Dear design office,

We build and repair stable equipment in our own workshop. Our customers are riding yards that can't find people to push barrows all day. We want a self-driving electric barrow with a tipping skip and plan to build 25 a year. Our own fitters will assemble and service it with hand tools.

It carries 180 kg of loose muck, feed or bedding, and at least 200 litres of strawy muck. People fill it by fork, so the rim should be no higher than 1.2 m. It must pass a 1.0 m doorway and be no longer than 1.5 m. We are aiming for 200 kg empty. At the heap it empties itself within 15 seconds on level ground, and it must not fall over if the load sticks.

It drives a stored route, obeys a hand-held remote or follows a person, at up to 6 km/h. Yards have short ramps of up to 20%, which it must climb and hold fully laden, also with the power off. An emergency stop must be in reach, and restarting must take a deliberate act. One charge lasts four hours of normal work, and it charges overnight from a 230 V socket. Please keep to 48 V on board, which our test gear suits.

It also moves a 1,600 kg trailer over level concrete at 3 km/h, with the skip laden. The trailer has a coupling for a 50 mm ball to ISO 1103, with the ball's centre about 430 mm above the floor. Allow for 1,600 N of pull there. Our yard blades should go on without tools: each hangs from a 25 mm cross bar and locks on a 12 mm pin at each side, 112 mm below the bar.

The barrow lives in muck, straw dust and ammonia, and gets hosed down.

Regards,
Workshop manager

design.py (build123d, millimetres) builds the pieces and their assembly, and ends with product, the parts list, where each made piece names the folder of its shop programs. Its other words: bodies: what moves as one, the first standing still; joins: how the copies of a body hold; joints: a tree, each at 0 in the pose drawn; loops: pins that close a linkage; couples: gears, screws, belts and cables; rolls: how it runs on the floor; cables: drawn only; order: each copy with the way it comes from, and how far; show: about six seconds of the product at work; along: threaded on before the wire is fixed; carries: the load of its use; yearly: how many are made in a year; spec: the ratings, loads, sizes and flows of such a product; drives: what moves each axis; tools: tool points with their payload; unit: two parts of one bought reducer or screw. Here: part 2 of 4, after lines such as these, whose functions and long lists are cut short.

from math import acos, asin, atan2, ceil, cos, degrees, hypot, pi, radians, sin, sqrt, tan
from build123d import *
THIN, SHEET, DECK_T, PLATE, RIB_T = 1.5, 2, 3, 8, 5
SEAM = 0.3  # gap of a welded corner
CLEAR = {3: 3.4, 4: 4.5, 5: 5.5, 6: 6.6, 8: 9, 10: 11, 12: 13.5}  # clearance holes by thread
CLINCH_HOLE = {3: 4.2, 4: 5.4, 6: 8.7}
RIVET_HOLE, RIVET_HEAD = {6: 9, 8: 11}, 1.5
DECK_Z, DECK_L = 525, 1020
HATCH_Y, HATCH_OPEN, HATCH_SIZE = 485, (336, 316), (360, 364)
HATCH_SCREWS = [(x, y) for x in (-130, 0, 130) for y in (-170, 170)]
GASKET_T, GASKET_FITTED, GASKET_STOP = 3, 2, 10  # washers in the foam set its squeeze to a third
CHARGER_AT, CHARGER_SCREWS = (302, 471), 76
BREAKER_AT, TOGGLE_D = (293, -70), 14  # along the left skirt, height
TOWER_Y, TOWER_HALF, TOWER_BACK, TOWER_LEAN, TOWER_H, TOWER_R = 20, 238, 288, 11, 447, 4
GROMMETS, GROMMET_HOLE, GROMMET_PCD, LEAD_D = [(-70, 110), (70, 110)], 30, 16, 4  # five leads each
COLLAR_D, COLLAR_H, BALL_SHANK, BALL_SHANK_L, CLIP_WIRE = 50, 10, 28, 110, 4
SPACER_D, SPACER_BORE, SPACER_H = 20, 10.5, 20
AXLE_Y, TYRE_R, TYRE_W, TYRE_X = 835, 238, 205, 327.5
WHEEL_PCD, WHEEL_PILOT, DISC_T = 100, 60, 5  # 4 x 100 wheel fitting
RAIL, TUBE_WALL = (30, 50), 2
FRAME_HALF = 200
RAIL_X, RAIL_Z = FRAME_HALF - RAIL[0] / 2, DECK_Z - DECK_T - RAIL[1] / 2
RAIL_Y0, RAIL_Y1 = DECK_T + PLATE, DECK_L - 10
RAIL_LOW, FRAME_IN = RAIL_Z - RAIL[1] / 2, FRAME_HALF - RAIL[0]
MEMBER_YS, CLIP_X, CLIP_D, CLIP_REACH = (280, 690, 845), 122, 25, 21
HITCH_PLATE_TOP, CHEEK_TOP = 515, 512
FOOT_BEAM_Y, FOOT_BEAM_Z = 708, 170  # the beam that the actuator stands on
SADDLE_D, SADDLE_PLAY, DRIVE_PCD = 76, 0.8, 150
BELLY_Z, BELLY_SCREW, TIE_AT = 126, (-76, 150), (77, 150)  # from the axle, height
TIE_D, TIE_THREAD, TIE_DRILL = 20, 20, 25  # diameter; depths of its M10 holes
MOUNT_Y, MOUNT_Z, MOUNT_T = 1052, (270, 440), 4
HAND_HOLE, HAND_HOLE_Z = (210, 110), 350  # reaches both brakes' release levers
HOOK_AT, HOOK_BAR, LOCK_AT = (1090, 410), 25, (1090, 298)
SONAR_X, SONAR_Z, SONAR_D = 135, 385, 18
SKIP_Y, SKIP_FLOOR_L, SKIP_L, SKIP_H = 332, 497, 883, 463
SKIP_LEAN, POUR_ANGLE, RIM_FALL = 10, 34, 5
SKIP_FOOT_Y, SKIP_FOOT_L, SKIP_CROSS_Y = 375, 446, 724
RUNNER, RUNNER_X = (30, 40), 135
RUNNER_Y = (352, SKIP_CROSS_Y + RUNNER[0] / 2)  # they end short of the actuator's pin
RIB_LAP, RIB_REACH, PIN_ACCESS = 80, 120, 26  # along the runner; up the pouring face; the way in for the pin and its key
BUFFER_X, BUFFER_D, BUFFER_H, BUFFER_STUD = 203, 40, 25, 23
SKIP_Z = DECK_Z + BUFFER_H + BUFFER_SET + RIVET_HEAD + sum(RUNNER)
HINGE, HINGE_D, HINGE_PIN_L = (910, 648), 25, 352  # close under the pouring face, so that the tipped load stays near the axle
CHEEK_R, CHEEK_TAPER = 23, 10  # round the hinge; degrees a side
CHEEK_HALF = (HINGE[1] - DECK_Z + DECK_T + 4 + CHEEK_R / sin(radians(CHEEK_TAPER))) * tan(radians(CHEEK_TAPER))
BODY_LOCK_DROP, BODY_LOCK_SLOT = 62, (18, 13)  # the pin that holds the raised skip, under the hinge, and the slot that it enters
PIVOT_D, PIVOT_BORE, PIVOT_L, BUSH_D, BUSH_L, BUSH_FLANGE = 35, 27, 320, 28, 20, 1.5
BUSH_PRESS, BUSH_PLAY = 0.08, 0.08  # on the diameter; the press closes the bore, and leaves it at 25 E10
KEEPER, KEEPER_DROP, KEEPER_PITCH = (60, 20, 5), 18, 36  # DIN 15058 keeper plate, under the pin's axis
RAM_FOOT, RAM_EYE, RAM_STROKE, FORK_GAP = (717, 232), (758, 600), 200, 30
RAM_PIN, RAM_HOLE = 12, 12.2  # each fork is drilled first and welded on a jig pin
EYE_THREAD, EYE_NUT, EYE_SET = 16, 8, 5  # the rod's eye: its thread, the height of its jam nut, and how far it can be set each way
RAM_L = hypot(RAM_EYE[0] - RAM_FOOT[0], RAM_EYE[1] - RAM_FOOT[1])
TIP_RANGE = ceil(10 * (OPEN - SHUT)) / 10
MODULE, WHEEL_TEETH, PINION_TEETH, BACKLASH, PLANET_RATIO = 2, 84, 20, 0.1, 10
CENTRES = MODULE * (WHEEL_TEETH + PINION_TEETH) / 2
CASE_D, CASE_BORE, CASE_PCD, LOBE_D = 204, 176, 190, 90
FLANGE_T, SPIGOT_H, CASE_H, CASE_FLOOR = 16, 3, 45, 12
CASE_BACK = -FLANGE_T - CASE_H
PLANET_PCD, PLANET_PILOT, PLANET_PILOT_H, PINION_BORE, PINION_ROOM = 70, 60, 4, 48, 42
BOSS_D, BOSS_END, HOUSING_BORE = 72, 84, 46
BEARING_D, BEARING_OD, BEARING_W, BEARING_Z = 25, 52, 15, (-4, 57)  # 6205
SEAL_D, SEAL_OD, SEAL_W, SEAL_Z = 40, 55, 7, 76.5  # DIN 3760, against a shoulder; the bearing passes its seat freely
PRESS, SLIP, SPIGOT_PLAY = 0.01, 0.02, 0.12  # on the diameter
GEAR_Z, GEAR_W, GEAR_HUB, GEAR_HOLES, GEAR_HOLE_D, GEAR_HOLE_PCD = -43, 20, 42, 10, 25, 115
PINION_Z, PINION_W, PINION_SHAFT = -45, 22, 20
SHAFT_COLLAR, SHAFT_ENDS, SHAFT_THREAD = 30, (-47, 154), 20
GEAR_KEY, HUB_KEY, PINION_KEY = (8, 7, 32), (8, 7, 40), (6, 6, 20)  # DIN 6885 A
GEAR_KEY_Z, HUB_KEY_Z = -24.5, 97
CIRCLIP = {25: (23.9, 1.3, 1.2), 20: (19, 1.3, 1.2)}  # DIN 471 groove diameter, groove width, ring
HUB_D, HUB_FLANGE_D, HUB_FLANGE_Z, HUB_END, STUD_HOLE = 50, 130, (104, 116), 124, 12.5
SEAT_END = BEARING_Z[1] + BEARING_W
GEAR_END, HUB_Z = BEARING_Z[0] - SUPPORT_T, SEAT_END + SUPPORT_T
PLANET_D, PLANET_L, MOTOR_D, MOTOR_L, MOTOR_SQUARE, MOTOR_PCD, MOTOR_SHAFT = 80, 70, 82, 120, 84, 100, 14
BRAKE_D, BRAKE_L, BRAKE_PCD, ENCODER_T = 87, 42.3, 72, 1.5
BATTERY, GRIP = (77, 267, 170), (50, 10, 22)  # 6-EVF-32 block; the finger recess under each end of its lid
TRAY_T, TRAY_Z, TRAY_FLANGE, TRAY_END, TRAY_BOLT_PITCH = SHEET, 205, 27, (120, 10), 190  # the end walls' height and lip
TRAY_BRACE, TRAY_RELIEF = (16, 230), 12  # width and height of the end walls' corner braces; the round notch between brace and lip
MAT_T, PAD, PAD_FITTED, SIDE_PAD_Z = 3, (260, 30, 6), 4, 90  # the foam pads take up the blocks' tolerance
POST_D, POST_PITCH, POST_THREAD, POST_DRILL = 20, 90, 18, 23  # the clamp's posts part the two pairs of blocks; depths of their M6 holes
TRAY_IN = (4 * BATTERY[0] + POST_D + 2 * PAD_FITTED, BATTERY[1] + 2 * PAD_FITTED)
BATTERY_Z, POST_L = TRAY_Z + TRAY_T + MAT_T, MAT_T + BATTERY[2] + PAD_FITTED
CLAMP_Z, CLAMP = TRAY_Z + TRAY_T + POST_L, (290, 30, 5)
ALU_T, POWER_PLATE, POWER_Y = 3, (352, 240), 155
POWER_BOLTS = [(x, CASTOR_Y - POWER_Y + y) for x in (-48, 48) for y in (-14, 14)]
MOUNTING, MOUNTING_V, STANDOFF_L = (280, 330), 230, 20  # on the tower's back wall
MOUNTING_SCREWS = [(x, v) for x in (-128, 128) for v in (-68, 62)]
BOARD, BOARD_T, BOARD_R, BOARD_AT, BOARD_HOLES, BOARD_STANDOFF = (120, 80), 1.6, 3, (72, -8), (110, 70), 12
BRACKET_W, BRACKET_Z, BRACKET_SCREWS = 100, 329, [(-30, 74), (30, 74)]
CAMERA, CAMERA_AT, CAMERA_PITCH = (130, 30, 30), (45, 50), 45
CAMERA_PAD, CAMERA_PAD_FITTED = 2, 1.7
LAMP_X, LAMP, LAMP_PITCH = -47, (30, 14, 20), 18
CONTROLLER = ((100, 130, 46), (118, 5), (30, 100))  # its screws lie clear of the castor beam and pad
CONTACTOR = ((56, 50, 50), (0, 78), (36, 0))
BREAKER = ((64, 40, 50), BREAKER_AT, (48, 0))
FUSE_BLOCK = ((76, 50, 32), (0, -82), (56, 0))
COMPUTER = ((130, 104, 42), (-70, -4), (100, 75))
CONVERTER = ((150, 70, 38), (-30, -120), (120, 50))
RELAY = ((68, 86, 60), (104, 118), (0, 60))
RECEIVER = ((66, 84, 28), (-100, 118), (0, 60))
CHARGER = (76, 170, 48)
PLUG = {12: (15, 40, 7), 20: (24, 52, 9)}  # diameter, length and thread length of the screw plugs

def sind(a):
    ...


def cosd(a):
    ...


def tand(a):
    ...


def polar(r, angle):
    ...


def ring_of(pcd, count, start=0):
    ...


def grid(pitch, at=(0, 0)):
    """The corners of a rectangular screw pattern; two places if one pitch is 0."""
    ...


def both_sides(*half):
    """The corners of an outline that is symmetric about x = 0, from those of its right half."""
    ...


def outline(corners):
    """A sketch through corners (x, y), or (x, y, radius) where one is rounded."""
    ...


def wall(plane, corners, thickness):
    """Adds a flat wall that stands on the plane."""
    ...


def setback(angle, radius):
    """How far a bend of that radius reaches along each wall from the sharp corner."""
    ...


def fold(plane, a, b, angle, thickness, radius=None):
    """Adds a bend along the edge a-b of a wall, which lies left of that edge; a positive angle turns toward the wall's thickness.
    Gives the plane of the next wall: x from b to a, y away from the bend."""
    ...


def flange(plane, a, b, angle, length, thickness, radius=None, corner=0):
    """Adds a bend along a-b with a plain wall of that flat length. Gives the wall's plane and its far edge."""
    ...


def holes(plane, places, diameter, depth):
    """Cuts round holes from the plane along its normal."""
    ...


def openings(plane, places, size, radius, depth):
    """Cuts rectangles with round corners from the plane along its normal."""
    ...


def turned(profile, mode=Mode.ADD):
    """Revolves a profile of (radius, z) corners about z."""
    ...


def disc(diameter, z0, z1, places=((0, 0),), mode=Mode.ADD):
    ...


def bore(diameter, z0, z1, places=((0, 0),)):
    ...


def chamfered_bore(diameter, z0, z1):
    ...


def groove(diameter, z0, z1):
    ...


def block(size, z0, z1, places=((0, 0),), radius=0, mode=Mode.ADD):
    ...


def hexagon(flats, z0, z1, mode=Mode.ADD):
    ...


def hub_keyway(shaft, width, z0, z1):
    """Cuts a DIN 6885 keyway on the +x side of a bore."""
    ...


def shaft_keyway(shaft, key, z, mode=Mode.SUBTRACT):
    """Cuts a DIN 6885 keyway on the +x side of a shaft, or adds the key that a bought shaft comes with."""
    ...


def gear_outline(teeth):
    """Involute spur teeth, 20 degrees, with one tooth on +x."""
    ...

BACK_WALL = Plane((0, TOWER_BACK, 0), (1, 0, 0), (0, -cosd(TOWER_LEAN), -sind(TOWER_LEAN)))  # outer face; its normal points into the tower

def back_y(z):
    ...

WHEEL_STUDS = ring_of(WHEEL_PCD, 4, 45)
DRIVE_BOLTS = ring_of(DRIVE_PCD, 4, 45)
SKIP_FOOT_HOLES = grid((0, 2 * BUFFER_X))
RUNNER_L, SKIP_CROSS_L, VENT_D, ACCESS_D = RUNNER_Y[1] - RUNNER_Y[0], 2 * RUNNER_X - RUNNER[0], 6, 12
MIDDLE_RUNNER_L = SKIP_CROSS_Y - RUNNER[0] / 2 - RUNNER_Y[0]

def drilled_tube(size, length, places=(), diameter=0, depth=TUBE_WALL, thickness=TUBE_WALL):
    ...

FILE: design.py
def make_motor_plate():
    """The axle housing lies in its saddle, which is open below. The toe takes the actuator beam and stays under the line of its pin. x runs from the axle."""
    low, saddle = BELLY_Z + 3 * SHEET, SADDLE_D + SADDLE_PLAY
    toe, instep = FOOT_BEAM_Y - AXLE_Y - RAIL[0] / 2 - 10, FOOT_BEAM_Z + RAIL[1] / 2 + 10
    with BuildPart() as plate:
        with BuildSketch():
            add(outline([(-95, CHEEK_TOP, 8), (-92, instep, 20), (toe, instep, 8), (toe, low, 8), (92, low, 8), (95, CHEEK_TOP, 8)]))
            with Locations((0, low)):
                SlotCenterToCenter(2 * (TYRE_R - low), saddle, rotation=90, mode=Mode.SUBTRACT)
            with Locations((0, 400)):
                RectangleRounded(90, 120, 35, mode=Mode.SUBTRACT)
        extrude(amount=PLATE)
        holes(Plane.XY, [*[(x, TYRE_R + z) for x, z in DRIVE_BOLTS], TIE_AT], CLEAR[10], PLATE)
        holes(Plane.XY, [BELLY_SCREW], 6, PLATE)
    return plate.part


def tapped_bar(diameter, length, thread, core, tapped, drilled):
    half = length / 2
    end = [(0, half - drilled), (core / 2, half - drilled), (core / 2, half - tapped), (thread / 2, half - tapped), (thread / 2, half), (diameter / 2, half)]
    with BuildPart() as bar:
        turned([*end, *[(r, -z) for r, z in reversed(end)]])
    return bar.part


def make_tie_bar():
    """Holds the motor plates together behind the axle, as the actuator beam does in front. It comes out to let the drives down."""
    return tapped_bar(TIE_D, 2 * FRAME_HALF, 10, 8.5, TIE_THREAD, TIE_DRILL)


KEEPER_SCREWS = grid((KEEPER_PITCH, 0), (HINGE[0], HINGE[1] - KEEPER_DROP))
BODY_LOCK_AT = (HINGE[0], HINGE[1] - BODY_LOCK_DROP)


def make_tool_cheek():
    """Carries the skip's hinge and body lock above the deck, and the hook and locking pin of the tool mount below it."""
    (hy, hz), (y, z), bar = HINGE, HOOK_AT, HOOK_BAR / 2 + 0.5
    under, low = DECK_Z - DECK_T - 4, MOUNT_Z[0] - 2
    with BuildPart() as cheek:
        wall(Plane.XY, [(hy - CHEEK_HALF, RAIL_LOW - 12, 10), (MOUNT_Y - 30, low, 15), (y + 28, low, 20), (y + 28, z + 22, 6), (y + bar, z + 22, 4), (y + bar, z - bar, 12),
                        (y - bar, z - bar, 12), (y - bar, MOUNT_Z[1], 4), (RAIL_Y1, MOUNT_Z[1], 8), (RAIL_Y1, under), (hy + CHEEK_HALF, under),
                        (hy, hz + CHEEK_R / sind(CHEEK_TAPER), CHEEK_R), (hy - CHEEK_HALF, under)], PLATE)
        holes(Plane.XY, [HINGE], HINGE_D, PLATE)
        holes(Plane.XY, KEEPER_SCREWS, 6, PLATE)
        holes(Plane.XY, [LOCK_AT, BODY_LOCK_AT], 20, PLATE)
    return cheek.part


def make_mount_plate():
    with BuildPart() as plate:
        block((2 * (FRAME_IN - PLATE), MOUNT_Z[1] - MOUNT_Z[0]), 0, MOUNT_T, [(0, sum(MOUNT_Z) / 2)], 2)
        holes(Plane.XY, grid((2 * SONAR_X, 0), (0, SONAR_Z)), SONAR_D + 0.5, MOUNT_T)
        openings(Plane.XY, [(0, HAND_HOLE_Z)], HAND_HOLE, 30, MOUNT_T)
    return plate.part


def make_actuator_lug():
    """Sits on the actuator beam and reaches down behind it."""
    (y, z), top, half = RAM_FOOT, FOOT_BEAM_Z + RAIL[1] / 2, RAIL[0] / 2
    with BuildPart() as lug:
        wall(Plane.XY, [(FOOT_BEAM_Y - half, top), (FOOT_BEAM_Y + half, top), (FOOT_BEAM_Y + half, top - 40), (y + 20, top - 40, 6), (y + 18, z + 18, 17), (y - 18, z + 18, 17)], RIB_T)
        holes(Plane.XY, [RAM_FOOT], RAM_HOLE, RIB_T)
    return lug.part


# ---------------------------------------------------------------- trays and covers under the deck

POSTS = grid((0, POST_PITCH))


def make_battery_tray():
    """Hangs from the rails by its side flanges. Its low ends leave the blocks' grips free; at the corners they rise, and are welded to the sides to brace them. Origin: under the floor."""
    t, outer = TRAY_T, 2 * TRAY_T
    x, y = TRAY_IN[0] / 2 - t, TRAY_IN[1] / 2 - t
    depth = RAIL_LOW - RIVET_HEAD - TRAY_Z
    low, high, brace = TRAY_END[0] - 2 * outer, TRAY_BRACE[1] - outer, x + t - TRAY_BRACE[0]
    lip, notch = brace - TRAY_RELIEF, (low - TRAY_RELIEF, TRAY_RELIEF / 2 - 0.5)
    with BuildPart() as tray:
        wall(Plane.XY, [(sx * a, sy * b) for sx, sy in ((1, 1), (-1, 1), (-1, -1), (1, -1)) for a, b in [(x, y - t), (x - t, y - t), (x - t, y)][::sx * sy]], t)
        for s in (1, -1):
            side, a, b = flange(Plane.XY, (s * x, s * (t - y)), (s * x, s * (y - t)), 90, depth - 2 * outer, t)
            wall(side, both_sides((y + t - SEAM, t), (y + t - SEAM, high)), t)
            flange(side, a, b, -90, TRAY_FLANGE, t, corner=4)
            end = fold(Plane.XY, (s * (x - t), s * y), (s * (t - x), s * y), 90, t)
            wall(end, both_sides((x - t, 0), (x - t, t), (x + t, t), (x + t, high), (brace, high, 12), (brace, *notch), (lip, *notch), (lip, low)), t)
            flange(end, (lip, low), (-lip, low), -90, TRAY_END[1], t, corner=4)
        hanger = Plane.XY.offset(depth - t)
        holes(hanger, grid((2 * RAIL_X, TRAY_BOLT_PITCH)), CLEAR[8], t)
        holes(hanger, grid((2 * RAIL_X, 0)), CLEAR[6], t)
        holes(Plane.XY, POSTS, CLEAR[6], t)
    return tray.part


def make_battery_mat():
    with BuildPart() as mat:
        block((TRAY_IN[0] - 10, TRAY_IN[1] - 10), 0, MAT_T, radius=6)
        holes(Plane.XY, POSTS, POST_D + 1, MAT_T)
    return mat.part


def make_clamp_post():
    return tapped_bar(POST_D, POST_L, 6, 5, POST_THREAD, POST_DRILL)


def make_battery_pad():
    with BuildPart() as pad:
        block(PAD[:2], 0, PAD[2], radius=6)
    return pad.part


def make_battery_clamp():
    """Lies across the middle of all four blocks; their terminals and links are at the ends, 45 or more away from it."""
    arm, half, stem = CLAMP[0] / 2, CLAMP[1] / 2, POST_PITCH / 2 + 12
    quarter = [(half, stem, 8), (half, half, 25), (arm, half, 8)]
    with BuildPart() as clamp:
        wall(Plane.XY, both_sides(*quarter, *[(x, -y, r) for x, y, r in reversed(quarter)]), CLAMP[2])
        holes(Plane.XY, POSTS, CLEAR[6], CLAMP[2])
    return clamp.part


def make_hatch():
    with BuildPart() as hatch:
        block(HATCH_SIZE, 0, SHEET, radius=10)
        holes(Plane.XY, HATCH_SCREWS, CLEAR[6], SHEET)
    return hatch.part


def make_hatch_gasket():
    with BuildPart() as gasket:
        block(HATCH_SIZE, 0, GASKET_T, radius=10)
        openings(Plane.XY, [(0, 0)], HATCH_OPEN, 4, GASKET_T)
        holes(Plane.XY, HATCH_SCREWS, GASKET_STOP, GASKET_T)
    return gasket.part


def make_belly_plate():
    """Skid under the drives; its rear screws are those of the tie bar. Origin: under the axle."""
    t, outer, ramp = SHEET, 2 * SHEET, 55
    half, y0, y1, y2 = FRAME_HALF + PLATE + t - outer, -110, 96, 130
    with BuildPart() as belly:
        wall(Plane.XY, both_sides((half, y0), (half, y1), (half - 2 * t, y1), (half - 2 * t, y2)), t)
        for s in (1, -1):
            flange(Plane.XY, *[(s * half, y0), (s * half, y1)][::s], 90, 36, t, corner=8)
        flange(Plane.XY, (half - 2 * t, y2), (2 * t - half, y2), ramp, 156, t, corner=12)
        for (y, z), size in ((BELLY_SCREW, 6), (TIE_AT, 10)):
            holes(Plane.YZ.offset(-half - outer), [(y, z - BELLY_Z)], CLEAR[size], 2 * (half + outer))
        holes(Plane.XY, grid((200, 0)), 12, t)  # drains
    return belly.part


CONTROLLER_PLACES = [(s * CONTROLLER[1][0], CONTROLLER[1][1]) for s in (1, -1)]
POWER_SCREWS = [*[p for at in CONTROLLER_PLACES for p in grid(CONTROLLER[2], at)], *grid(CONTACTOR[2], CONTACTOR[1]), *grid(FUSE_BLOCK[2], FUSE_BLOCK[1])]
TOWER_UNIT_SCREWS = [p for unit in (COMPUTER, CONVERTER, RELAY, RECEIVER) for p in grid(unit[2], unit[1])]


def make_power_plate():
    """Heat spreader for the motor controllers. It stays in for service: each unit is unscrewed from below, slid back under the cross member and lifted out of the hatch."""
    t = ALU_T
    half, y = POWER_PLATE[0] / 2 - t, POWER_PLATE[1] / 2
    with BuildPart() as plate:
        wall(Plane.XY, both_sides((half, -y), (half, y)), t)
        for s in (1, -1):
            flange(Plane.XY, *[(s * half, -y), (s * half, y)][::s], 90, 22, t, t + 1, corner=6)
        holes(Plane.XY, POWER_SCREWS, CLEAR[4], t)
        holes(Plane.XY, POWER_BOLTS, CLINCH_HOLE[6], t)
    return plate.part


# ---------------------------------------------------------------- inside the tower

def make_mounting_plate():
    with BuildPart() as plate:
        block(MOUNTING, 0, ALU_T, radius=8)
        holes(Plane.XY, MOUNTING_SCREWS, CLEAR[6], ALU_T)
        holes(Plane.XY, TOWER_UNIT_SCREWS, CLEAR[4], ALU_T)
        holes(Plane.XY, BRACKET_SCREWS, CLINCH_HOLE[6], ALU_T)
        holes(Plane.XY, grid(BOARD_HOLES, BOARD_AT), CLINCH_HOLE[3], ALU_T)
    return plate.part


SHELF_SCREWS = [*grid((CAMERA_PITCH, 0), CAMERA_AT), *grid((LAMP_PITCH, 0), (LAMP_X, CAMERA_AT[1] - 8))]


def make_sensor_bracket():
    """Level shelf for camera and lamp; slots in its foot set the height. Drawn in the tower's coordinates."""
    t, half, angle, radius = ALU_T, BRACKET_W / 2, 90 - TOWER_LEAN, ALU_T + 1
    shelf = Plane.XY.offset(BRACKET_Z)
    face = BACK_WALL.offset(STANDOFF_L + 2 * t)
    root = back_y(BRACKET_Z) - (STANDOFF_L + 2 * t) / cosd(TOWER_LEAN) - setback(angle, radius)
    left, right, y0, y1 = LAMP_X - 20, CAMERA_AT[0] + 45, CAMERA_AT[1] - 18, CAMERA_AT[1] + 18
    with BuildPart() as bracket:
        wall(shelf, [(left, y0, 5), (right, y0, 5), (right, y1, 5), (half, y1 + 30, 10), (half, root), (-half, root), (-half, y1 + 30, 10), (left, y1, 5)], t)
        flange(shelf, (half, root), (-half, root), -angle, 46, t, radius, corner=5)
        holes(shelf, SHELF_SCREWS, CLEAR[4], t)
        with BuildSketch(face):
            with Locations(*[(x, MOUNTING_V + v) for x, v in BRACKET_SCREWS]):
                SlotOverall(14, CLEAR[6], rotation=90)
        extrude(amount=-t, mode=Mode.SUBTRACT)
    return bracket.part


def make_camera_pad():
    with BuildPart() as pad:
        block((80, CAMERA[1]), 0, CAMERA_PAD, radius=4)
        holes(Plane.XY, grid((CAMERA_PITCH, 0)), CLEAR[4], CAMERA_PAD)
    return pad.part


def make_interface_board():
    with BuildPart() as board:
        block(BOARD, 0, BOARD_T, radius=BOARD_R)
        holes(Plane.XY, grid(BOARD_HOLES), 3.2, BOARD_T)
    return board.part


# ---------------------------------------------------------------- skip subframe and hinge

def make_runner():
    return drilled_tube(RUNNER, RUNNER_L)


def make_middle_runner():
    return drilled_tube(RUNNER, MIDDLE_RUNNER_L)


def make_skip_cross_tube():
    return drilled_tube(RUNNER, SKIP_CROSS_L, [(0, 0)], VENT_D)


def make_skip_foot():
    return drilled_tube(RUNNER[::-1], SKIP_FOOT_L, SKIP_FOOT_HOLES, RIVET_HOLE[8])


SKIP_KNEE, RIB_LOW = SKIP_Y + SKIP_FLOOR_L, RAM_EYE[1] - 24
RIB_TOP = [(SKIP_KNEE, SKIP_Z), (SKIP_KNEE + RIB_REACH * cosd(POUR_ANGLE), SKIP_Z + RIB_REACH * sind(POUR_ANGLE))]


def make_skip_rib():
    """Follows floor and pouring face, and carries the pivot tube. The pair is the fork for the actuator."""
    front = RUNNER_Y[1]
    with BuildPart() as rib:
        wall(Plane.XY, [(front, SKIP_Z), *RIB_TOP, (HINGE[0] + 40, HINGE[1] - 28, 25), (RAM_EYE[0] + 20, RIB_LOW, 40), (front, RIB_LOW, 8)], RIB_T)
        holes(Plane.XY, [HINGE], PIVOT_D + 0.4, RIB_T)
        holes(Plane.XY, [RAM_EYE], RAM_HOLE, RIB_T)
    return rib.part


def make_outer_rib():
    """Carries a runner on to the pivot tube. The slot in its tail stands before the body lock, wherever the stroke ends within its tolerance."""
    front, (dy, dz) = RUNNER_Y[1] - RIB_LAP, polar(BODY_LOCK_DROP, TIP_RANGE - 90)
    lock = (HINGE[0] + dy, HINGE[1] + dz)
    with BuildPart() as rib:
        wall(Plane.XY, [(front, SKIP_Z), *RIB_TOP, (lock[0] + 42, lock[1] - 11, 18), (RAM_EYE[0], RIB_LOW - 2, 60), (front, SKIP_Z - RUNNER[1] + 8, 8)], RIB_T)
        holes(Plane.XY, [HINGE], PIVOT_D + 0.4, RIB_T)
        holes(Plane.XY, [RAM_EYE], PIN_ACCESS, RIB_T)
        with BuildSketch():
            with Locations(lock):
                SlotOverall(*BODY_LOCK_SLOT, rotation=TIP_RANGE)
        extrude(amount=RIB_T, mode=Mode.SUBTRACT)
    return rib.part


BUSH_SEAT = [(BUSH_D / 2 + 0.8, PIVOT_L / 2), (BUSH_D / 2, PIVOT_L / 2 - 0.8), (BUSH_D / 2, PIVOT_L / 2 - BUSH_L - 2), (PIVOT_BORE / 2, PIVOT_L / 2 - BUSH_L - 3)]
TUBE_END = [(PIVOT_D / 2 - 0.5, PIVOT_L / 2), (PIVOT_D / 2, PIVOT_L / 2 - 0.5)]


def make_pivot_tube():
    half = [*TUBE_END[::-1], *BUSH_SEAT]
    with BuildPart() as tube:
        turned([*half, *[(r, -z) for r, z in reversed(half)]])
    return tube.part


HINGE_PIN_D, HINGE_CHAMFER, HINGE_FLAT, HINGE_SHOULDER = HINGE_D - 0.08, 1.5, KEEPER_DROP - KEEPER[1] / 2 - 0.1, FRAME_IN - 0.2


def make_hinge_pin():
    """A keeper plate lies on the flat at each end, so that the skip turns in its bushes."""
    r, end, c = HINGE_PIN_D / 2, HINGE_PIN_L / 2, HINGE_CHAMFER
    with BuildPart() as pin:
        turned([(0, -end), (r - c, -end), (r, c - end), (r, end - c), (r - c, end), (0, end)])
        for s in (1, -1):
            block((HINGE_D, r), *sorted((s * HINGE_SHOULDER, s * end)), [(0, -HINGE_FLAT - r / 2)], mode=Mode.SUBTRACT)
    return pin.part


def make_pin_keeper():
    with BuildPart() as keeper:
        block(KEEPER[:2], 0, KEEPER[2], radius=2)
        holes(Plane.XY, grid((KEEPER_PITCH, 0)), CLEAR[6], KEEPER[2])
    return keeper.part


def make_castor_spacer():
    r, hole = SPACER_D / 2, SPACER_BORE / 2
    with BuildPart() as spacer:
        turned([(hole, 0), (r, 0), (r, SPACER_H - 0.5), (r - 0.5, SPACER_H), (hole, SPACER_H)])
    return spacer.part


# ---------------------------------------------------------------- drive unit

CASE_SCREWS = ring_of(CASE_PCD, 6, 30)
PLANET_SCREWS = [(CENTRES + x, y) for x, y in ring_of(PLANET_PCD, 4)]  # the third lies in the gear's pocket
POCKET_SCREW, POCKET_SINK = PLANET_SCREWS[2], (11, 6.5)
SEAT, SEAL_SEAT, SPIGOT_R = BEARING_OD - PRESS, SEAL_OD - PRESS, (CASE_BORE - SPIGOT_PLAY) / 2
HOUSING_OUTSIDE = [(BOSS_D / 2 - 1, BOSS_END), (BOSS_D / 2, BOSS_END - 1), (BOSS_D / 2, PLATE + 6), (SADDLE_D / 2, PLATE + 2), (SADDLE_D / 2, 0), (CASE_D / 2 - 1, 0), (CASE_D / 2, -1),
                   (CASE_D / 2, -FLANGE_T), (SPIGOT_R, -FLANGE_T), (SPIGOT_R, 0.8 - FLANGE_T - SPIGOT_H), (CASE_BORE / 2 - 0.8, -FLANGE_T - SPIGOT_H)]

HOUSING_INSIDE = [(SEAT / 2 + 1, -FLANGE_T - SPIGOT_H), (SEAT / 2, 1 - FLANGE_T - SPIGOT_H), (SEAT / 2, BEARING_Z[0] + BEARING_W), (HOUSING_BORE / 2, BEARING_Z[0] + BEARING_W),
                  (HOUSING_BORE / 2, BEARING_Z[1]), (SEAT / 2, BEARING_Z[1]), (SEAT / 2, SEAL_Z - 0.5), (SEAT / 2 + 0.3, SEAL_Z),
                  (SEAL_SEAT / 2, SEAL_Z), (SEAL_SEAT / 2, BOSS_END - 0.5), (SEAL_SEAT / 2 + 0.5, BOSS_END)]


def make_axle_housing():
    """Holds both wheel bearings and the seal. Its flange is the lid of the gear case, which is packed with grease and closed on flange sealant."""
    with BuildPart() as housing:
        turned([*HOUSING_OUTSIDE, *HOUSING_INSIDE])
        bore(10, -FLANGE_T - SPIGOT_H, 0, DRIVE_BOLTS)
        bore(6, -FLANGE_T, 0, CASE_SCREWS)
    return housing.part


PILOT_DEPTH, CASE_CHAMFER = PLANET_PILOT_H + 0.5, 0.4
CASE_TANGENT = degrees(acos((CASE_D - LOBE_D) / 2 / CENTRES))


def make_gear_case():
    """Pocket for the gear wheel, and a lobe that takes the pinion and carries the planetary gearbox."""
    (bx, by), (sx, sy) = polar(CASE_D / 2, CASE_TANGENT), polar(LOBE_D / 2, CASE_TANGENT)
    floor = CASE_BACK + CASE_FLOOR
    with BuildPart() as case:
        with BuildSketch(Plane.XY.offset(CASE_BACK)):
            with BuildLine():
                ThreePointArc((bx, by), (-CASE_D / 2, 0), (bx, -by))
                ThreePointArc((CENTRES + sx, sy), (CENTRES + LOBE_D / 2, 0), (CENTRES + sx, -sy))
                for s in (1, -1):
                    Line((bx, s * by), (CENTRES + sx, s * sy))
            make_face()
        extrude(amount=CASE_H)
        turned([(0, floor), (CASE_BORE / 2, floor), (CASE_BORE / 2, -FLANGE_T - CASE_CHAMFER), (CASE_BORE / 2 + CASE_CHAMFER, -FLANGE_T), (0, -FLANGE_T)], Mode.SUBTRACT)
        bore(PLANET_PILOT, CASE_BACK, CASE_BACK + PILOT_DEPTH, [(CENTRES, 0)])
        bore(PINION_BORE, CASE_BACK, CASE_BACK + PINION_ROOM, [(CENTRES, 0)])
        bore(CLEAR[6], CASE_BACK, -FLANGE_T, [*CASE_SCREWS, *PLANET_SCREWS])
        bore(POCKET_SINK[0], floor - POCKET_SINK[1], floor, [POCKET_SCREW])
    return case.part


def shaft_profile():
    """The axle shaft from its inner to its outer end."""
    slip, seat, collar, thread = (BEARING_D - SLIP) / 2, (BEARING_D + PRESS) / 2, SHAFT_COLLAR / 2, SHAFT_THREAD / 2
    (z0, z1), (inner, outer), neck = SHAFT_ENDS, BEARING_Z, HUB_END - 1
    return [(slip - 1, z0), (slip, z0 + 1), (slip, inner), (seat, inner), (seat, inner + BEARING_W), (collar, inner + BEARING_W), (collar, outer), (seat, outer),
            (seat, SEAT_END), (slip, SEAT_END), (slip, neck - 1), (slip - 1, neck), (thread, neck), (thread, z1 - 1.5), (thread - 1.5, z1)]


THREAD_RELIEF = (17.7, 3)  # DIN 76 for M20 x 1.5: diameter, width


def make_axle_shaft():
    with BuildPart() as shaft:
        turned([(0, SHAFT_ENDS[0]), *shaft_profile(), (0, SHAFT_ENDS[1])])
        groove(CIRCLIP[25][0], GEAR_Z - CIRCLIP[25][1], GEAR_Z)
        groove(THREAD_RELIEF[0], HUB_END - 1, HUB_END - 1 + THREAD_RELIEF[1])
        shaft_keyway(BEARING_D, GEAR_KEY, GEAR_KEY_Z)
        shaft_keyway(BEARING_D, HUB_KEY, HUB_KEY_Z)
    return shaft.part


GEAR_WINDOWS = ring_of(GEAR_HOLE_PCD, GEAR_HOLES, 18)
GEAR_BOSS = [(GEAR_HUB / 2 - 1, GEAR_END), (GEAR_HUB / 2, GEAR_END - 1), (GEAR_HUB / 2, GEAR_Z + GEAR_W + 2), (GEAR_HUB / 2 + 2, GEAR_Z + GEAR_W)]


def make_gear_wheel():
    with BuildPart() as wheel:
        extrude(Plane.XY.offset(GEAR_Z) * gear_outline(WHEEL_TEETH), amount=GEAR_W, dir=(0, 0, 1))
        turned([(0, GEAR_Z + GEAR_W), (0, GEAR_END), *GEAR_BOSS])
        chamfered_bore(BEARING_D, GEAR_Z, GEAR_END)
        hub_keyway(BEARING_D, GEAR_KEY[0], GEAR_Z, GEAR_END)
        bore(GEAR_HOLE_D, GEAR_Z, GEAR_Z + GEAR_W, GEAR_WINDOWS)
    return wheel.part


def make_pinion():
    with BuildPart() as pinion:
        extrude(gear_outline(PINION_TEETH), amount=PINION_W, dir=(0, 0, 1))
        chamfered_bore(PINION_SHAFT, 0, PINION_W)
        hub_keyway(PINION_SHAFT, PINION_KEY[0], 0, PINION_W)
    return pinion.part


HUB_BACK = [(SEAL_D / 2 - 1, HUB_Z), (SEAL_D / 2, HUB_Z + 1.5), (SEAL_D / 2, BOSS_END + 2), (HUB_D / 2 - 1, BOSS_END + 2), (HUB_D / 2, BOSS_END + 3), (HUB_D / 2, HUB_FLANGE_Z[0] - 3),
            (HUB_D / 2 + 3, HUB_FLANGE_Z[0]), (HUB_FLANGE_D / 2 - 1, HUB_FLANGE_Z[0]), (HUB_FLANGE_D / 2, HUB_FLANGE_Z[0] + 1)]
HUB_FRONT = [(WHEEL_PILOT / 2 - 1, HUB_END), (WHEEL_PILOT / 2, HUB_END - 1), (WHEEL_PILOT / 2, HUB_FLANGE_Z[1]), (HUB_FLANGE_D / 2 - 1, HUB_FLANGE_Z[1]), (HUB_FLANGE_D / 2, HUB_FLANGE_Z[1] - 1)]


def make_hub():
    """4 x 100 wheel fitting with a 60 pilot; the seal runs on its hardened and ground nose."""
    with BuildPart() as hub:
        turned([(0, HUB_Z), *HUB_BACK, *HUB_FRONT[::-1], (0, HUB_END)])
        chamfered_bore(BEARING_D, HUB_Z, HUB_END)
        hub_keyway(BEARING_D, HUB_KEY[0], HUB_Z, HUB_END)
        bore(STUD_HOLE, *HUB_FLANGE_Z, WHEEL_STUDS)
    return hub.part


# ---------------------------------------------------------------- bought units

UP, DOWN, RIGHT, LEFT, AHEAD, ASTERN = (0, 0, 1), (0, 0, -1), (1, 0, 0), (-1, 0, 0), (0, 1, 0), (0, -1, 0)
BOX_AT, BOX = (57, 0), (34, 56, 36)  # the motor's terminal box
RAM_MOTOR_X = 56
LEAD_ANGLE, ENCODER_D, ENCODER_H = -35, 46, 19


def on_top(unit, places):
    return {name: ((x, y, unit[0][2]), UP, 12) for name, (x, y) in places.items()}


def on_side(radius, z):
    return (*polar(radius, LEAD_ANGLE), z), (*polar(1, LEAD_ANGLE), 0), 12


# Keyed screw sockets of each unit: place, direction, thread
SOCKETS = {
    "Computer": on_top(COMPUTER, {"supply": (-48, -36), "radio": (-24, -36), "bus": (0, -36), "camera": (24, -36), "board": (48, -36)}),
    "Converter": on_top(CONVERTER, {"input": (-58, 18), "computer": (10, 18), "relay": (34, 18), "board": (58, 18)}),
    "Safety relay": on_top(RELAY, {"enable": (-22, -30), "supply": (0, -30), "contactor": (22, -30), "reset": (-22, -8), "heartbeat": (0, -8), "brakes": (22, -8),
                                   "radio": (0, 14), "stop": (22, 14)}),
    "Receiver": on_top(RECEIVER, {"computer": (-16, -24), "relay": (16, -24), "aerial": (-16, 20)}),
    "Camera": {"link": ((CAMERA[0] / 2, 0, CAMERA[2] / 2), RIGHT, 12)},
    "Contactor": on_top(CONTACTOR, {"coil": (0, -14)}),
    "Motor controller": {**on_top(CONTROLLER, {"bus in": (0, -50), "bus out": (0, -26)}), "phases": ((0, CONTROLLER[0][1] / 2, 26), AHEAD, 20),
                         "hall": ((-26, CONTROLLER[0][1] / 2, 28), AHEAD, 12), "encoder": ((26, CONTROLLER[0][1] / 2, 28), AHEAD, 12),
                         "enable": ((0, -CONTROLLER[0][1] / 2, 26), ASTERN, 12)},
    "Motor housing": {"phases": ((BOX_AT[0] + 2, 11, 12 + BOX[2]), UP, 20), "hall": ((BOX_AT[0] + 2, -14, 12 + BOX[2]), UP, 12)},
    "Brake body": {"coil": on_side(BRAKE_D / 2 + 4, 23.5)},
    "Encoder body": {"signal": on_side(ENCODER_D / 2 + 2, 10.5)},
    "Fuse block": on_top(FUSE_BLOCK, {"key": (-24, -12), "charger": (24, -12), "actuator": (0, -12)}),
    "Actuator housing": {"power": ((-46, 12, 70), UP, 12), "signal": ((-46, -12, 70), UP, 12)},
    "Obstacle sensor": {"link": ((0, 0, -46), DOWN, 12)},
}
# Stud terminals, each STUD_H high on the unit's top
STUD_H = 10
STUDS = {"Battery": {"plus": (0, 112), "minus": (0, -112)}, "Main breaker": {"in": (16, 0), "out": (-16, 0)}, "Contactor": {"in": (-16, 12), "out": (16, 12)},
         "Motor controller": {"plus": (0, 50), "minus": (0, 22)}, "Fuse block": {"in": (-26, 14), "minus": (0, 14), "switched": (26, 14)}}


def sockets(unit, boss=0):
    """Adds a unit's sockets; on a round wall they stand on a boss."""
    for origin, direction, thread in SOCKETS[unit].values():
        with Locations(Plane(origin, z_dir=direction).offset(-boss)):
            Cylinder(thread / 2, boss + PLUG[thread][2], align=(Align.CENTER, Align.CENTER, Align.MIN))


def casing(name, unit, fins=None):
    """Adds a unit's case with its tapped M4 holes below, and its sockets and studs. fins: the y between which ribs cross its top."""
    size, _, pitch = unit
    block(size[:2], 0, size[2], radius=4)
    if fins:
        block((size[0], 4), size[2] - 7, size[2], [(0, y) for y in range(*fins, 8)], mode=Mode.SUBTRACT)
    bore(4, 0, 9, grid(pitch))
    if name in SOCKETS:
        sockets(name)
    if name in STUDS:
        disc(8, size[2], size[2] + STUD_H, STUDS[name].values())


def make_computer():
    with BuildPart() as computer:
        casing("Computer", COMPUTER, (-16, 48))
    return computer.part


def make_converter():
    with BuildPart() as converter:
        casing("Converter", CONVERTER, (-26, 4))
    return converter.part


def make_safety_relay():
    with BuildPart() as relay:
        casing("Safety relay", RELAY)
    return relay.part


def make_receiver():
    with BuildPart() as receiver:
        casing("Receiver", RECEIVER)
    return receiver.part


def make_contactor():
    with BuildPart() as contactor:
        casing("Contactor", CONTACTOR)
    return contactor.part


def make_fuse_block():
    with BuildPart() as fuses:
        casing("Fuse block", FUSE_BLOCK)
    return fuses.part


def make_motor_controller():
    with BuildPart() as controller:
        casing("Motor controller", CONTROLLER, (-10, 12))
    return controller.part


def make_camera():
    with BuildPart() as camera:
        casing("Camera", (CAMERA, None, (CAMERA_PITCH, 0)))
        holes(Plane.XZ.offset(CAMERA[1] / 2 - 1.5), [(x, CAMERA[2] / 2) for x in (-48, 0, 48)], 14, 1.5)
    return camera.part


def make_lamp():
    with BuildPart() as lamp:
        casing("Lamp", (LAMP, None, (LAMP_PITCH, 0)))
        with Locations(*[(x, -LAMP[1] / 2, 12) for x in (-7, 0, 7)]):
            Cylinder(2.5, 6, rotation=(90, 0, 0))
    return lamp.part


def make_battery():
    with BuildPart() as battery:
        block(BATTERY[:2], 0, BATTERY[2] - 21, radius=6)
        block((BATTERY[0] - 2, BATTERY[1] - 2), BATTERY[2] - 21, BATTERY[2] - 20, radius=5)
        block(BATTERY[:2], BATTERY[2] - 20, BATTERY[2], radius=6)
        block(GRIP[:2], BATTERY[2] - 21 - GRIP[2], BATTERY[2] - 20, grid((0, BATTERY[1] - GRIP[1])), mode=Mode.SUBTRACT)
        disc(12, BATTERY[2], BATTERY[2] + STUD_H, STUDS["Battery"].values())
    return battery.part


def make_main_breaker():
    """Lies behind the skirt, with its booted toggle through it."""
    with BuildPart() as breaker:
        casing("Main breaker", BREAKER)
        turned([(0, 0), (TOGGLE_D / 2, 0), (TOGGLE_D / 2, -DECK_T - 3), (4, -DECK_T - 6), (3.5, -DECK_T - 16, 3), (0, -DECK_T - 16)])
    return breaker.part


CHARGER_GLANDS = {"mains": (-18, -CHARGER[1] / 2 - 12, -30), "output": (18, -CHARGER[1] / 2 - 12, -30)}


def make_charger():
    """Hangs under z = 0."""
    with BuildPart() as charger:
        block(CHARGER[:2], -CHARGER[2], 0, radius=5)
        block((4, CHARGER[1]), -CHARGER[2], 6 - CHARGER[2], [(x, 0) for x in range(-28, 29, 8)], mode=Mode.SUBTRACT)
        bore(8, -15, 0, grid((0, CHARGER_SCREWS)))
        with Locations(*[(x, y + 6, z) for x, y, z in CHARGER_GLANDS.values()]):
            Cylinder(7.5, 12, rotation=(90, 0, 0))
    return charger.part


def make_plug(thread):
    diameter, length, depth = PLUG[thread]
    r = diameter / 2
    with BuildPart() as plug:
        turned([(thread / 2, 0), (r, 0), (r, depth + 4), (r - 1, depth + 4), (r - 1, length - 8), (r / 2 + 0.5, length), (0, length), (0, depth + 1), (thread / 2, depth + 1)])
    return plug.part


def make_bus_terminator():
    r, (_, length, depth) = PLUG[12][0] / 2, PLUG[12]
    with BuildPart() as plug:
        turned([(6, 0), (r, 0), (r, depth + 4), (r - 1, depth + 4), (r - 1, length - 6, 2), (0, length - 6), (0, depth + 1), (6, depth + 1)])
    return plug.part


# Panel devices stand on the wall's outer face, z = 0, with an M22 barrel through it
BARREL_L, CONTACTS_L = 14, 44


def make_stop_button():
    with BuildPart() as button:
        turned([(0, -BARREL_L - 1), (5, -BARREL_L - 1), (5, 4), (14, 4), (14, 7), (18, 7), (18, 40, 4), (0, 40)])
    return button.part


def make_stop_collar():
    with BuildPart() as collar:
        disc(34, 0, 4)
        disc(22, -BARREL_L, 0)
        bore(10.1, -BARREL_L, 4)
    return collar.part


def make_key_switch():
    with BuildPart() as switch:
        turned([(0, -BARREL_L), (11, -BARREL_L), (11, 0), (15, 0), (15, 7), (13, 9), (0, 9)])
        block((2.5, 18), 9, 24, radius=1)
    return switch.part


def make_reset_button():
    with BuildPart() as button:
        turned([(0, -BARREL_L), (11, -BARREL_L), (11, 0), (15, 0), (15, 7), (13, 9), (11, 9), (11, 8), (0, 8)])
    return button.part


def make_contact_block():
    """Ring nut with the contacts behind it."""
    with BuildPart() as contacts:
        disc(30, -SHEET - 14, -SHEET)
        block((30, 36), -CONTACTS_L, -SHEET - 14, radius=3)
        bore(22, -BARREL_L - 1, -SHEET)
    return contacts.part


def make_charge_socket():
    with BuildPart() as socket:
        turned([(0, -26), (9, -26), (9, -BARREL_L), (11, -BARREL_L), (11, 0), (19, 0), (19, 4), (17, 4), (17, 16, 3), (0, 16)])
    return socket.part


def make_aerial():
    with BuildPart() as aerial:
        turned([(0, -BARREL_L), (11, -BARREL_L), (11, 0), (23, 0), (21, 16, 7), (0, 16)])
    return aerial.part


def make_obstacle_sensor():
    with BuildPart() as sensor:
        turned([(0, -46), (SONAR_D / 2, -46), (SONAR_D / 2, 0), (13, 0), (13, 8), (8, 8), (8, 7), (0, 7)])
        sockets("Obstacle sensor")
    return sensor.part


PLUNGER_THREAD, PLUNGER_HEX, PLUNGER_TRAVEL, PLUNGER_KNOB = 33, (22, 10), 12, (33, 32)


def make_plunger_body():
    """Index plunger M20 x 1.5, with the underside of its hexagon at z = 0."""
    with BuildPart() as body:
        hexagon(PLUNGER_HEX[0], 0, PLUNGER_HEX[1])
        disc(20, -PLUNGER_THREAD, 0)
        bore(12.05, -PLUNGER_THREAD, PLUNGER_HEX[1])
    return body.part


def make_plunger_pin():
    tip, seat, (knob, height) = -PLUNGER_THREAD - PLUNGER_TRAVEL, PLUNGER_HEX[1], PLUNGER_KNOB
    with BuildPart() as pin:
        turned([(0, tip), (5, tip), (6, tip + 1), (6, seat), (10, seat), (10, seat + 12), (knob / 2, seat + 19), (knob / 2, seat + height, 7), (0, seat + height)])
    return pin.part


# Motor stack: z runs from the gear case toward the middle of the machine

def make_planetary_housing():
    with BuildPart() as housing:
        disc(PLANET_PILOT - 2 * SLIP, -PLANET_PILOT_H, 0)
        disc(PLANET_D, 0, PLANET_L - 12)
        block((MOTOR_SQUARE, MOTOR_SQUARE), PLANET_L - 12, PLANET_L, radius=6)
        turned([(0, -PLANET_PILOT_H), (12.53, -PLANET_PILOT_H), (12.53, 16), (28.5, 16), (28.5, 50), (15.03, 50), (15.03, PLANET_L - 3.5), (35, PLANET_L - 3.5), (35, PLANET_L), (0, PLANET_L)], Mode.SUBTRACT)
        bore(6, 0, 13, ring_of(PLANET_PCD, 4))
        bore(6, PLANET_L - 12, PLANET_L, ring_of(MOTOR_PCD, 4, 45))
    return housing.part


def make_planetary_output():
    """Carrier with its three planets and the keyed output shaft."""
    shoulder = CASE_BACK - PINION_Z
    end = shoulder - PINION_W
    with BuildPart() as output:
        turned([(0, end - 3), (9.5, end - 3), ((PINION_SHAFT - SLIP) / 2, end - 2.5), ((PINION_SHAFT - SLIP) / 2, shoulder), (12.5, shoulder), (12.5, 16.1), (27, 16.1), (27, 24), (0, 24)])
        disc(24, 24, 39, ring_of(32, 3))
        groove(CIRCLIP[20][0], end - CIRCLIP[20][1], end)
        shaft_keyway(PINION_SHAFT, PINION_KEY, shoulder - PINION_W / 2, Mode.ADD)
    return output.part


def make_planetary_input():
    """Sun and the keyed hub for the motor's shaft."""
    with BuildPart() as sun:
        turned([(0, 24.1), (3.5, 24.1), (3.5, 40), (18, 40), (18, 49.9), (15, 49.9), (15, PLANET_L - 4), (0, PLANET_L - 4)])
        bore(MOTOR_SHAFT, PLANET_L - 26, PLANET_L - 4)
        hub_keyway(MOTOR_SHAFT, 5, PLANET_L - 26, PLANET_L - 4)
    return sun.part


MOTOR_BEARINGS, BRAKE_SCREWS = (3, MOTOR_L - 16), ring_of(BRAKE_PCD, 3, 60)


def make_motor_housing():
    with BuildPart() as housing:
        disc(69.97, -3, 0)
        block((MOTOR_SQUARE, MOTOR_SQUARE), 0, 10, radius=6)
        disc(MOTOR_D, 10, MOTOR_L - 12)
        disc(BRAKE_D, MOTOR_L - 12, MOTOR_L)
        block((BOX[0] + 8, BOX[1]), 12, 12 + BOX[2], [(BOX_AT[0] - 4, 0)], 4)
        sockets("Motor housing")
        front, rear = MOTOR_BEARINGS
        turned([(0, -3), (9, -3), (9, front), (17.5, front), (17.5, front + 11), (37, front + 11), (37, rear), (17.5, rear), (17.5, rear + 11), (9, rear + 11), (9, MOTOR_L), (0, MOTOR_L)], Mode.SUBTRACT)
        bore(CLEAR[6], 0, 10, ring_of(MOTOR_PCD, 4, 45))
        bore(4, MOTOR_L - 9, MOTOR_L, BRAKE_SCREWS)
    return housing.part


def make_motor_stator():
    with BuildPart() as stator:
        turned([(20.5, 28), (23, 28), (23, 17, 4), (34, 17, 4), (34, 28), (37, 28), (37, 90), (34, 90), (34, 101, 4), (23, 101, 4), (23, 90), (20.5, 90)])
    return stator.part


def make_motor_bearing():
    """6202."""
    with BuildPart() as bearing:
        turned([(7.52, 0), (10.5, 0), (10.5, 0.6), (14.5, 0.6), (14.5, 0), (17.5, 0), (17.5, 11), (14.5, 11), (14.5, 10.4), (10.5, 10.4), (10.5, 11), (7.52, 11)])
    return bearing.part


def make_motor_rotor():
    """Magnet rotor on a shaft that runs on through brake and encoder."""
    r, (front, rear) = MOTOR_SHAFT / 2, MOTOR_BEARINGS
    tail = MOTOR_L + BRAKE_L + 15
    with BuildPart() as rotor:
        turned([(0, -25), (r, -25), (r, front), (7.5, front), (7.5, front + 11.05), (10, front + 11.05), (10, 28), (20, 28), (20, 90), (10, 90), (10, rear - 0.05), (7.5, rear - 0.05),
                (7.5, rear + 11), (r, rear + 11), (r, MOTOR_L + 26), (4, MOTOR_L + 26), (4, tail), (0, tail)])
        for z in (-14, MOTOR_L + 15):
            shaft_keyway(MOTOR_SHAFT, (5, 5, 16), z, Mode.ADD)
    return rotor.part


def make_brake_body():
    """Closed case of the spring-applied brake, with its sleeves and coil. It seals on the motor's end, and the encoder's flange shuts its bore."""
    with BuildPart() as body:
        disc(BRAKE_D, 0, BRAKE_L)
        bore(BRAKE_D - 4, 6, 17.2)
        disc(8, 6, 17.2, BRAKE_SCREWS)
        bore(25, 0, BRAKE_L)
        bore(4.3, 0, BRAKE_L, BRAKE_SCREWS)
        sockets("Brake body", 6)
    return body.part


def make_brake_armature():
    with BuildPart() as armature:
        disc(BRAKE_D - 4.6, 12.4, 17.2)
        bore(25, 12.4, 17.2)
        bore(8.4, 12.4, 17.2, BRAKE_SCREWS)
    return armature.part


def make_brake_disc():
    with BuildPart() as rotor:
        disc(62, 6.2, 12.2)
        disc(24, 6.2, 24)
        bore(MOTOR_SHAFT, 6, 24)
        hub_keyway(MOTOR_SHAFT, 5, 6, 24)
    return rotor.part


def make_brake_lever():
    """Hand release; a switch in the case opens when it is pulled."""
    r = BRAKE_D / 2
    with BuildPart() as lever:
        disc(BRAKE_D + 6, 30, 40)
        block((r + 3, BRAKE_D + 6), 30, 40, [(-(r + 3) / 2 - 5, 0)], mode=Mode.SUBTRACT)
        with Locations((r + 20, 0, 35)):
            Cylinder(4, 42, rotation=(0, 90, 0))
        bore(BRAKE_D, 30, 40)
    return lever.part


def make_encoder_body():
    with BuildPart() as body:
        disc(BRAKE_PCD + 10, 0, ENCODER_T)
        disc(ENCODER_D, ENCODER_T, ENCODER_H)
        turned([(0, 0), (7.05, 0), (7.05, 6), (19, 6), (19, ENCODER_H - 2), (0, ENCODER_H - 2)], Mode.SUBTRACT)
        bore(4.3, 0, ENCODER_T, BRAKE_SCREWS)
        sockets("Encoder body", 4)
    return body.part


def make_encoder_disc():
    """Code disc on a plastic push-on hub, shut in by the encoder's cap."""
    with BuildPart() as code:
        disc(14, 0, 13)
        disc(35, 9, 10)
        bore(8 - 3 * PRESS, 0, 13)
    return code.part


# Tipping actuator: origin in its foot pin, which lies along x

RAM_TUBE_END = RAM_L - 36


def eye(z, stem):
    """Adds an eye for the clevis pin, on a stem that reaches to the given z."""
    with BuildSketch(Plane.YZ) as sketch:
        with Locations((0, z)):
            Circle(14)
        with Locations((0, (z + stem) / 2)):
            Rectangle(28, abs(stem - z))
        with Locations((0, z)):
            Circle(RAM_PIN / 2 + 0.1, mode=Mode.SUBTRACT)
    extrude(sketch.sketch, amount=FORK_GAP / 2 - 0.5, both=True)


def make_actuator_housing():
    with BuildPart() as housing:
        eye(0, 26)
        block((150, 60), 26, 70, [(13, 0)], 20)
        block((42, 42), 70, RAM_TUBE_END, radius=12)
        bore(25.1, 72, RAM_TUBE_END)
        with BuildSketch(Plane.XZ.offset(30)) as crank:  # hand drive for a 6 mm key, reached from below with the skip down
            with Locations((RAM_MOTOR_X, 48)):
                RegularPolygon(3, 6, major_radius=False)
        extrude(crank.sketch, amount=-10, mode=Mode.SUBTRACT)
        sockets("Actuator housing")
    return housing.part


def make_actuator_motor():
    with BuildPart() as motor:
        turned([(0, 70), (29, 70), (29, 180, 5), (0, 180)])
    return motor.part


def make_actuator_rod():
    """Its eye is set by half turns and locked before it is pinned, so that the skip is down when the actuator is home."""
    stem = RAM_L - 22
    end = stem - EYE_SET - EYE_NUT
    with BuildPart() as rod:
        disc(25, 72, end)
        hexagon(FLATS[EYE_THREAD], end, end + EYE_NUT)
        disc(EYE_THREAD, end, stem)
        eye(RAM_L, stem)
    return rod.part


# ---------------------------------------------------------------- standard parts

FLATS = {6: 10, 8: 13, 10: 16, 12: 18, 16: 22, 18: 24, 20: 30, 22: 27}


def shank(d, length):
    turned([(0, 0), (d / 2, 0), (d / 2, d / 10 - length), (0.4 * d, -length), (0, -length)])


def hex_body(d, z0, z1):
    """Adds a hexagon with its corners chamfered on top."""
    flats = FLATS[d]
    hexagon(flats, z0, z1)
    turned([(flats / 2 - 0.2, z1), (flats, z1), (flats, z1 - flats / 2 * tand(30))], Mode.SUBTRACT)


def make_cap_screw(d, length):
    head, key = {4: (7, 3), 6: (10, 5)}[d]
    with BuildPart() as screw:
        shank(d, length)
        turned([(0, 0), (head / 2, 0), (head / 2, 0.9 * d), (head / 2 - d / 10, d), (0, d)])
        hexagon(key, 0.45 * d, d, Mode.SUBTRACT)
    return screw.part


def make_button_screw(d, length):
    head, key, height = {3: 5.7, 4: 7.6, 6: 10.5, 8: 14}[d], {3: 2, 4: 2.5, 6: 4, 8: 5}[d], 0.55 * d
    with BuildPart() as screw:
        with BuildSketch(Plane.XZ):
            with BuildLine():
                Polyline((0.65 * key, height), (0, height), (0, 0), (head / 2, 0), (head / 2, 0.08 * d))
                RadiusArc((0.65 * key, height), (head / 2, 0.08 * d), 0.6 * head)
            make_face()
        revolve(axis=Axis.Z)
        shank(d, length)
        hexagon(key, 0.2 * d, height, Mode.SUBTRACT)
    return screw.part


def make_hex_bolt(d, length):
    with BuildPart() as bolt:
        hex_body(d, 0, {8: 5.3, 10: 6.4, 12: 7.5}[d])
        shank(d, length)
    return bolt.part


def make_nut(d, height, insert=0):
    with BuildPart() as nut:
        hex_body(d, 0, height)
        if insert:
            turned([(0, height), (0.47 * FLATS[d], height), (0.4 * FLATS[d], height + insert), (0, height + insert)])
        bore(d, 0, height + insert)
    return nut.part


def make_ring(inside, outside, thickness):
    """A washer or a standoff."""
    with BuildPart() as ring:
        disc(outside, 0, thickness)
        bore(inside, 0, thickness)
    return ring.part


def make_bearing_inner():
    with BuildPart() as ring:
        turned([(BEARING_D / 2, 0, 1), (16.8, 0), (16.8, BEARING_W), (BEARING_D / 2, BEARING_W, 1)])
    return ring.part


def make_bearing_outer():
    with BuildPart() as ring:
        turned([(16.85, 0.3), (22, 0.3), (22, 0), (BEARING_OD / 2, 0, 1), (BEARING_OD / 2, BEARING_W, 1), (22, BEARING_W), (22, BEARING_W - 0.3), (16.85, BEARING_W - 0.3)])
    return ring.part


def make_shaft_seal():
    r, out = SEAL_D / 2, SEAL_OD / 2
    with BuildPart() as seal:
        turned([(r, 0), (out, 0), (out, SEAL_W), (out - 1.8, SEAL_W), (out - 1.8, 1.8), (r + 3, 1.8), (r + 2.5, 6), (r, 5.5), (r, 4.7), (r + 1.2, 2), (r, 0.8)])
    return seal.part


def make_circlip(d):
    bottom, _, thickness = CIRCLIP[d]
    with BuildPart() as clip:
        disc(bottom + d / 4.2, 0, thickness)
        disc(4.4, 0, thickness, grid((8, 0), (0, -bottom / 2 - 1.6)))
        bore(bottom, 0, thickness)
        bore(2, 0, thickness, grid((8, 0), (0, -bottom / 2 - 1.8)))
        block((4.2, d), 0, thickness, [(0, -d / 2)], mode=Mode.SUBTRACT)
    return clip.part


def make_key(size):
    with BuildPart() as key:
        with BuildSketch():
            SlotOverall(size[2], size[0])
        extrude(amount=size[1])
    return key.part


def make_clinch_nut():
    with BuildPart() as nut:
        turned([(3, -0.9), (CLINCH_HOLE[6] / 2, -0.9), (CLINCH_HOLE[6] / 2, 0), (5.5, 0), (5.5, 4), (3, 4)])
    return nut.part


def make_rivet_nut(d):
    """As set in a 2 mm wall."""
    body, head, length, neck = RIVET_HOLE[d] / 2, {6: 6.5, 8: 8}[d], {6: 11, 8: 13}[d], d / 2 + 0.5
    with BuildPart() as nut:
        turned([(neck, RIVET_HEAD), (head, RIVET_HEAD), (head, 0), (body, 0), (body, -length), (d / 2, -length), (d / 2, -4.5), (neck, -4.5)])
    return nut.part


def make_wheel_stud():
    with BuildPart() as stud:
        disc(18, -4, 0)
        disc(STUD_HOLE + 0.04, 0, 10)
        turned([(0, 10), (6, 10), (6, 31), (5, 32), (0, 32)])
    return stud.part


def make_hinge_bush():
    """As sold, before it is pressed in."""
    r = (HINGE_D + BUSH_PLAY + BUSH_PRESS) / 2
    with BuildPart() as bush:
        turned([(r, BUSH_FLANGE), (17.5, BUSH_FLANGE), (17.5, 0), ((BUSH_D + BUSH_PRESS) / 2, 0), ((BUSH_D + BUSH_PRESS) / 2, 1.2 - BUSH_L), (BUSH_D / 2 - 0.4, -BUSH_L), (r, -BUSH_L)])
    return bush.part


FORK_SPAN = FORK_GAP + 2 * RIB_T


def make_pivot_screw():
    """ISO 7379 shoulder screw, with the underside of its head at z = 0."""
    r, end = (RAM_PIN - 2 * SLIP) / 2, -FORK_SPAN - 16
    with BuildPart() as screw:
        turned([(0, 8), (8.3, 8), (9, 7.3), (9, 0), (r, 0), (r, 0.4 - FORK_SPAN), (r - 0.4, -FORK_SPAN), (5, -FORK_SPAN), (5, end + 1), (4, end), (0, end)])
        hexagon(6, 3, 8, Mode.SUBTRACT)
    return screw.part


def make_spring_clip():
    """Its straight leg goes through the ball pin, and its waved leg grips the outside."""
    wave, knee = (BALL_SHANK + CLIP_WIRE) / 2 * sqrt(2), 7
    corners = [(-24, 0), (36, 0, 8), (36, -19, 8), (23, -19, 6), (wave - knee, -knee, 3), (0, -wave, 8), (knee - wave, -knee, 3), (-24, -13)]
    with BuildPart() as clip:
        with BuildLine() as path:
            Polyline(*[c[:2] for c in corners])
            for x, y, radius in corners[1:-1]:
                fillet(path.vertices().sort_by_distance((x, y, 0))[0], radius)
        with BuildSketch(Plane.YZ.offset(corners[0][0])):
            Circle(CLIP_WIRE / 2)
        sweep(path=path.wires()[0])
    return clip.part


def make_buffer():
    with BuildPart() as buffer:
        turned([(0, -BUFFER_STUD), (4, -BUFFER_STUD), (4, 0), (BUFFER_D / 2, 0), (BUFFER_D / 2 - 3, BUFFER_H, 4), (0, BUFFER_H)])
    return buffer.part


GROMMET_LEADS = ring_of(GROMMET_PCD, 5, 90)


def make_grommet():
    """Slit to each hole, so that the leads go in with their plugs on; the panel's hole presses it shut."""
    hole = GROMMET_HOLE / 2
    with BuildPart() as grommet:
        turned([(0, 2.2), (18.5, 2.2, 1.5), (18.5, 0), (hole, 0), (hole, -SHEET), (hole + 1.2, -SHEET), (hole - 1, -SHEET - 4), (0, -SHEET - 4)])
        bore(LEAD_D, -SHEET - 4, 2.2, GROMMET_LEADS)
    return grommet.part


GLAND_H, GLAND_THREAD, MAINS_D = 23, 7, 7


def make_cable_gland():
    """M16 x 1.5, drawn up on the mains lead."""
    with BuildPart() as gland:
        turned([(0, -GLAND_THREAD), (8, -GLAND_THREAD), (8, 0), (9.5, 0), (9.5, 1), (8, 1), (8, 6.5), (9, 6.5), (9, GLAND_H, 3), (0, GLAND_H)])
        hexagon(19, 1, 5.5)
        hexagon(19, 6.5, 15)
        bore(MAINS_D, -GLAND_THREAD, GLAND_H)
    return gland.part


CLIP_RISE = CLIP_D / 2 + 2.8


def make_cable_clip():
    """P-clip; its screw is at the origin and its loop lies toward -x."""
    with BuildPart() as clip:
        with BuildSketch(Plane.XZ):
            with Locations((-CLIP_REACH, CLIP_RISE)):
                Circle(CLIP_RISE - 0.1)
            with Locations((-CLIP_REACH, 0)):
                Rectangle(CLIP_REACH + 7.5, 2, align=(Align.MIN, Align.MIN))
            with Locations((-CLIP_REACH, CLIP_RISE)):
                Circle(CLIP_D / 2, mode=Mode.SUBTRACT)
        extrude(amount=7.5, both=True)
        bore(6.4, 0, 2)
    return clip.part


def make_earth_stud():
    with BuildPart() as stud:
        turned([(0, 0), (3, 0), (3, 15.4), (2.4, 16), (0, 16)])
    return stud.part


# ---------------------------------------------------------------- places; of a pair, copy 1 is on the right (+x) and copy 2 on the left

SIDES = (1, -1)


def at(origin, z_dir=UP, x_dir=None):
    return Plane(origin=origin, z_dir=z_dir, **({"x_dir": x_dir} if x_dir else {})).location


def spread(frame, places, z=0, flip=False):
    """Places on a frame's plane; flipped, they point the other way."""
    return [frame * Pos(x, y, z) * Rot(180 * flip, 0, 0) for x, y in places]


def side_plates(inner, thickness, y=0):
    return [at((inner if s > 0 else -inner - thickness, y, 0), RIGHT, AHEAD) for s in SIDES]


def across(y, z):
    return at((0, y, z), RIGHT, ASTERN)


def point(frame, x=0, y=0, z=0):
    return (frame * Pos(x, y, z)).position


def way(frame, x=0, y=0, z=1):
    return [round(v, 6) for v in point(frame, x, y, z) - frame.position]
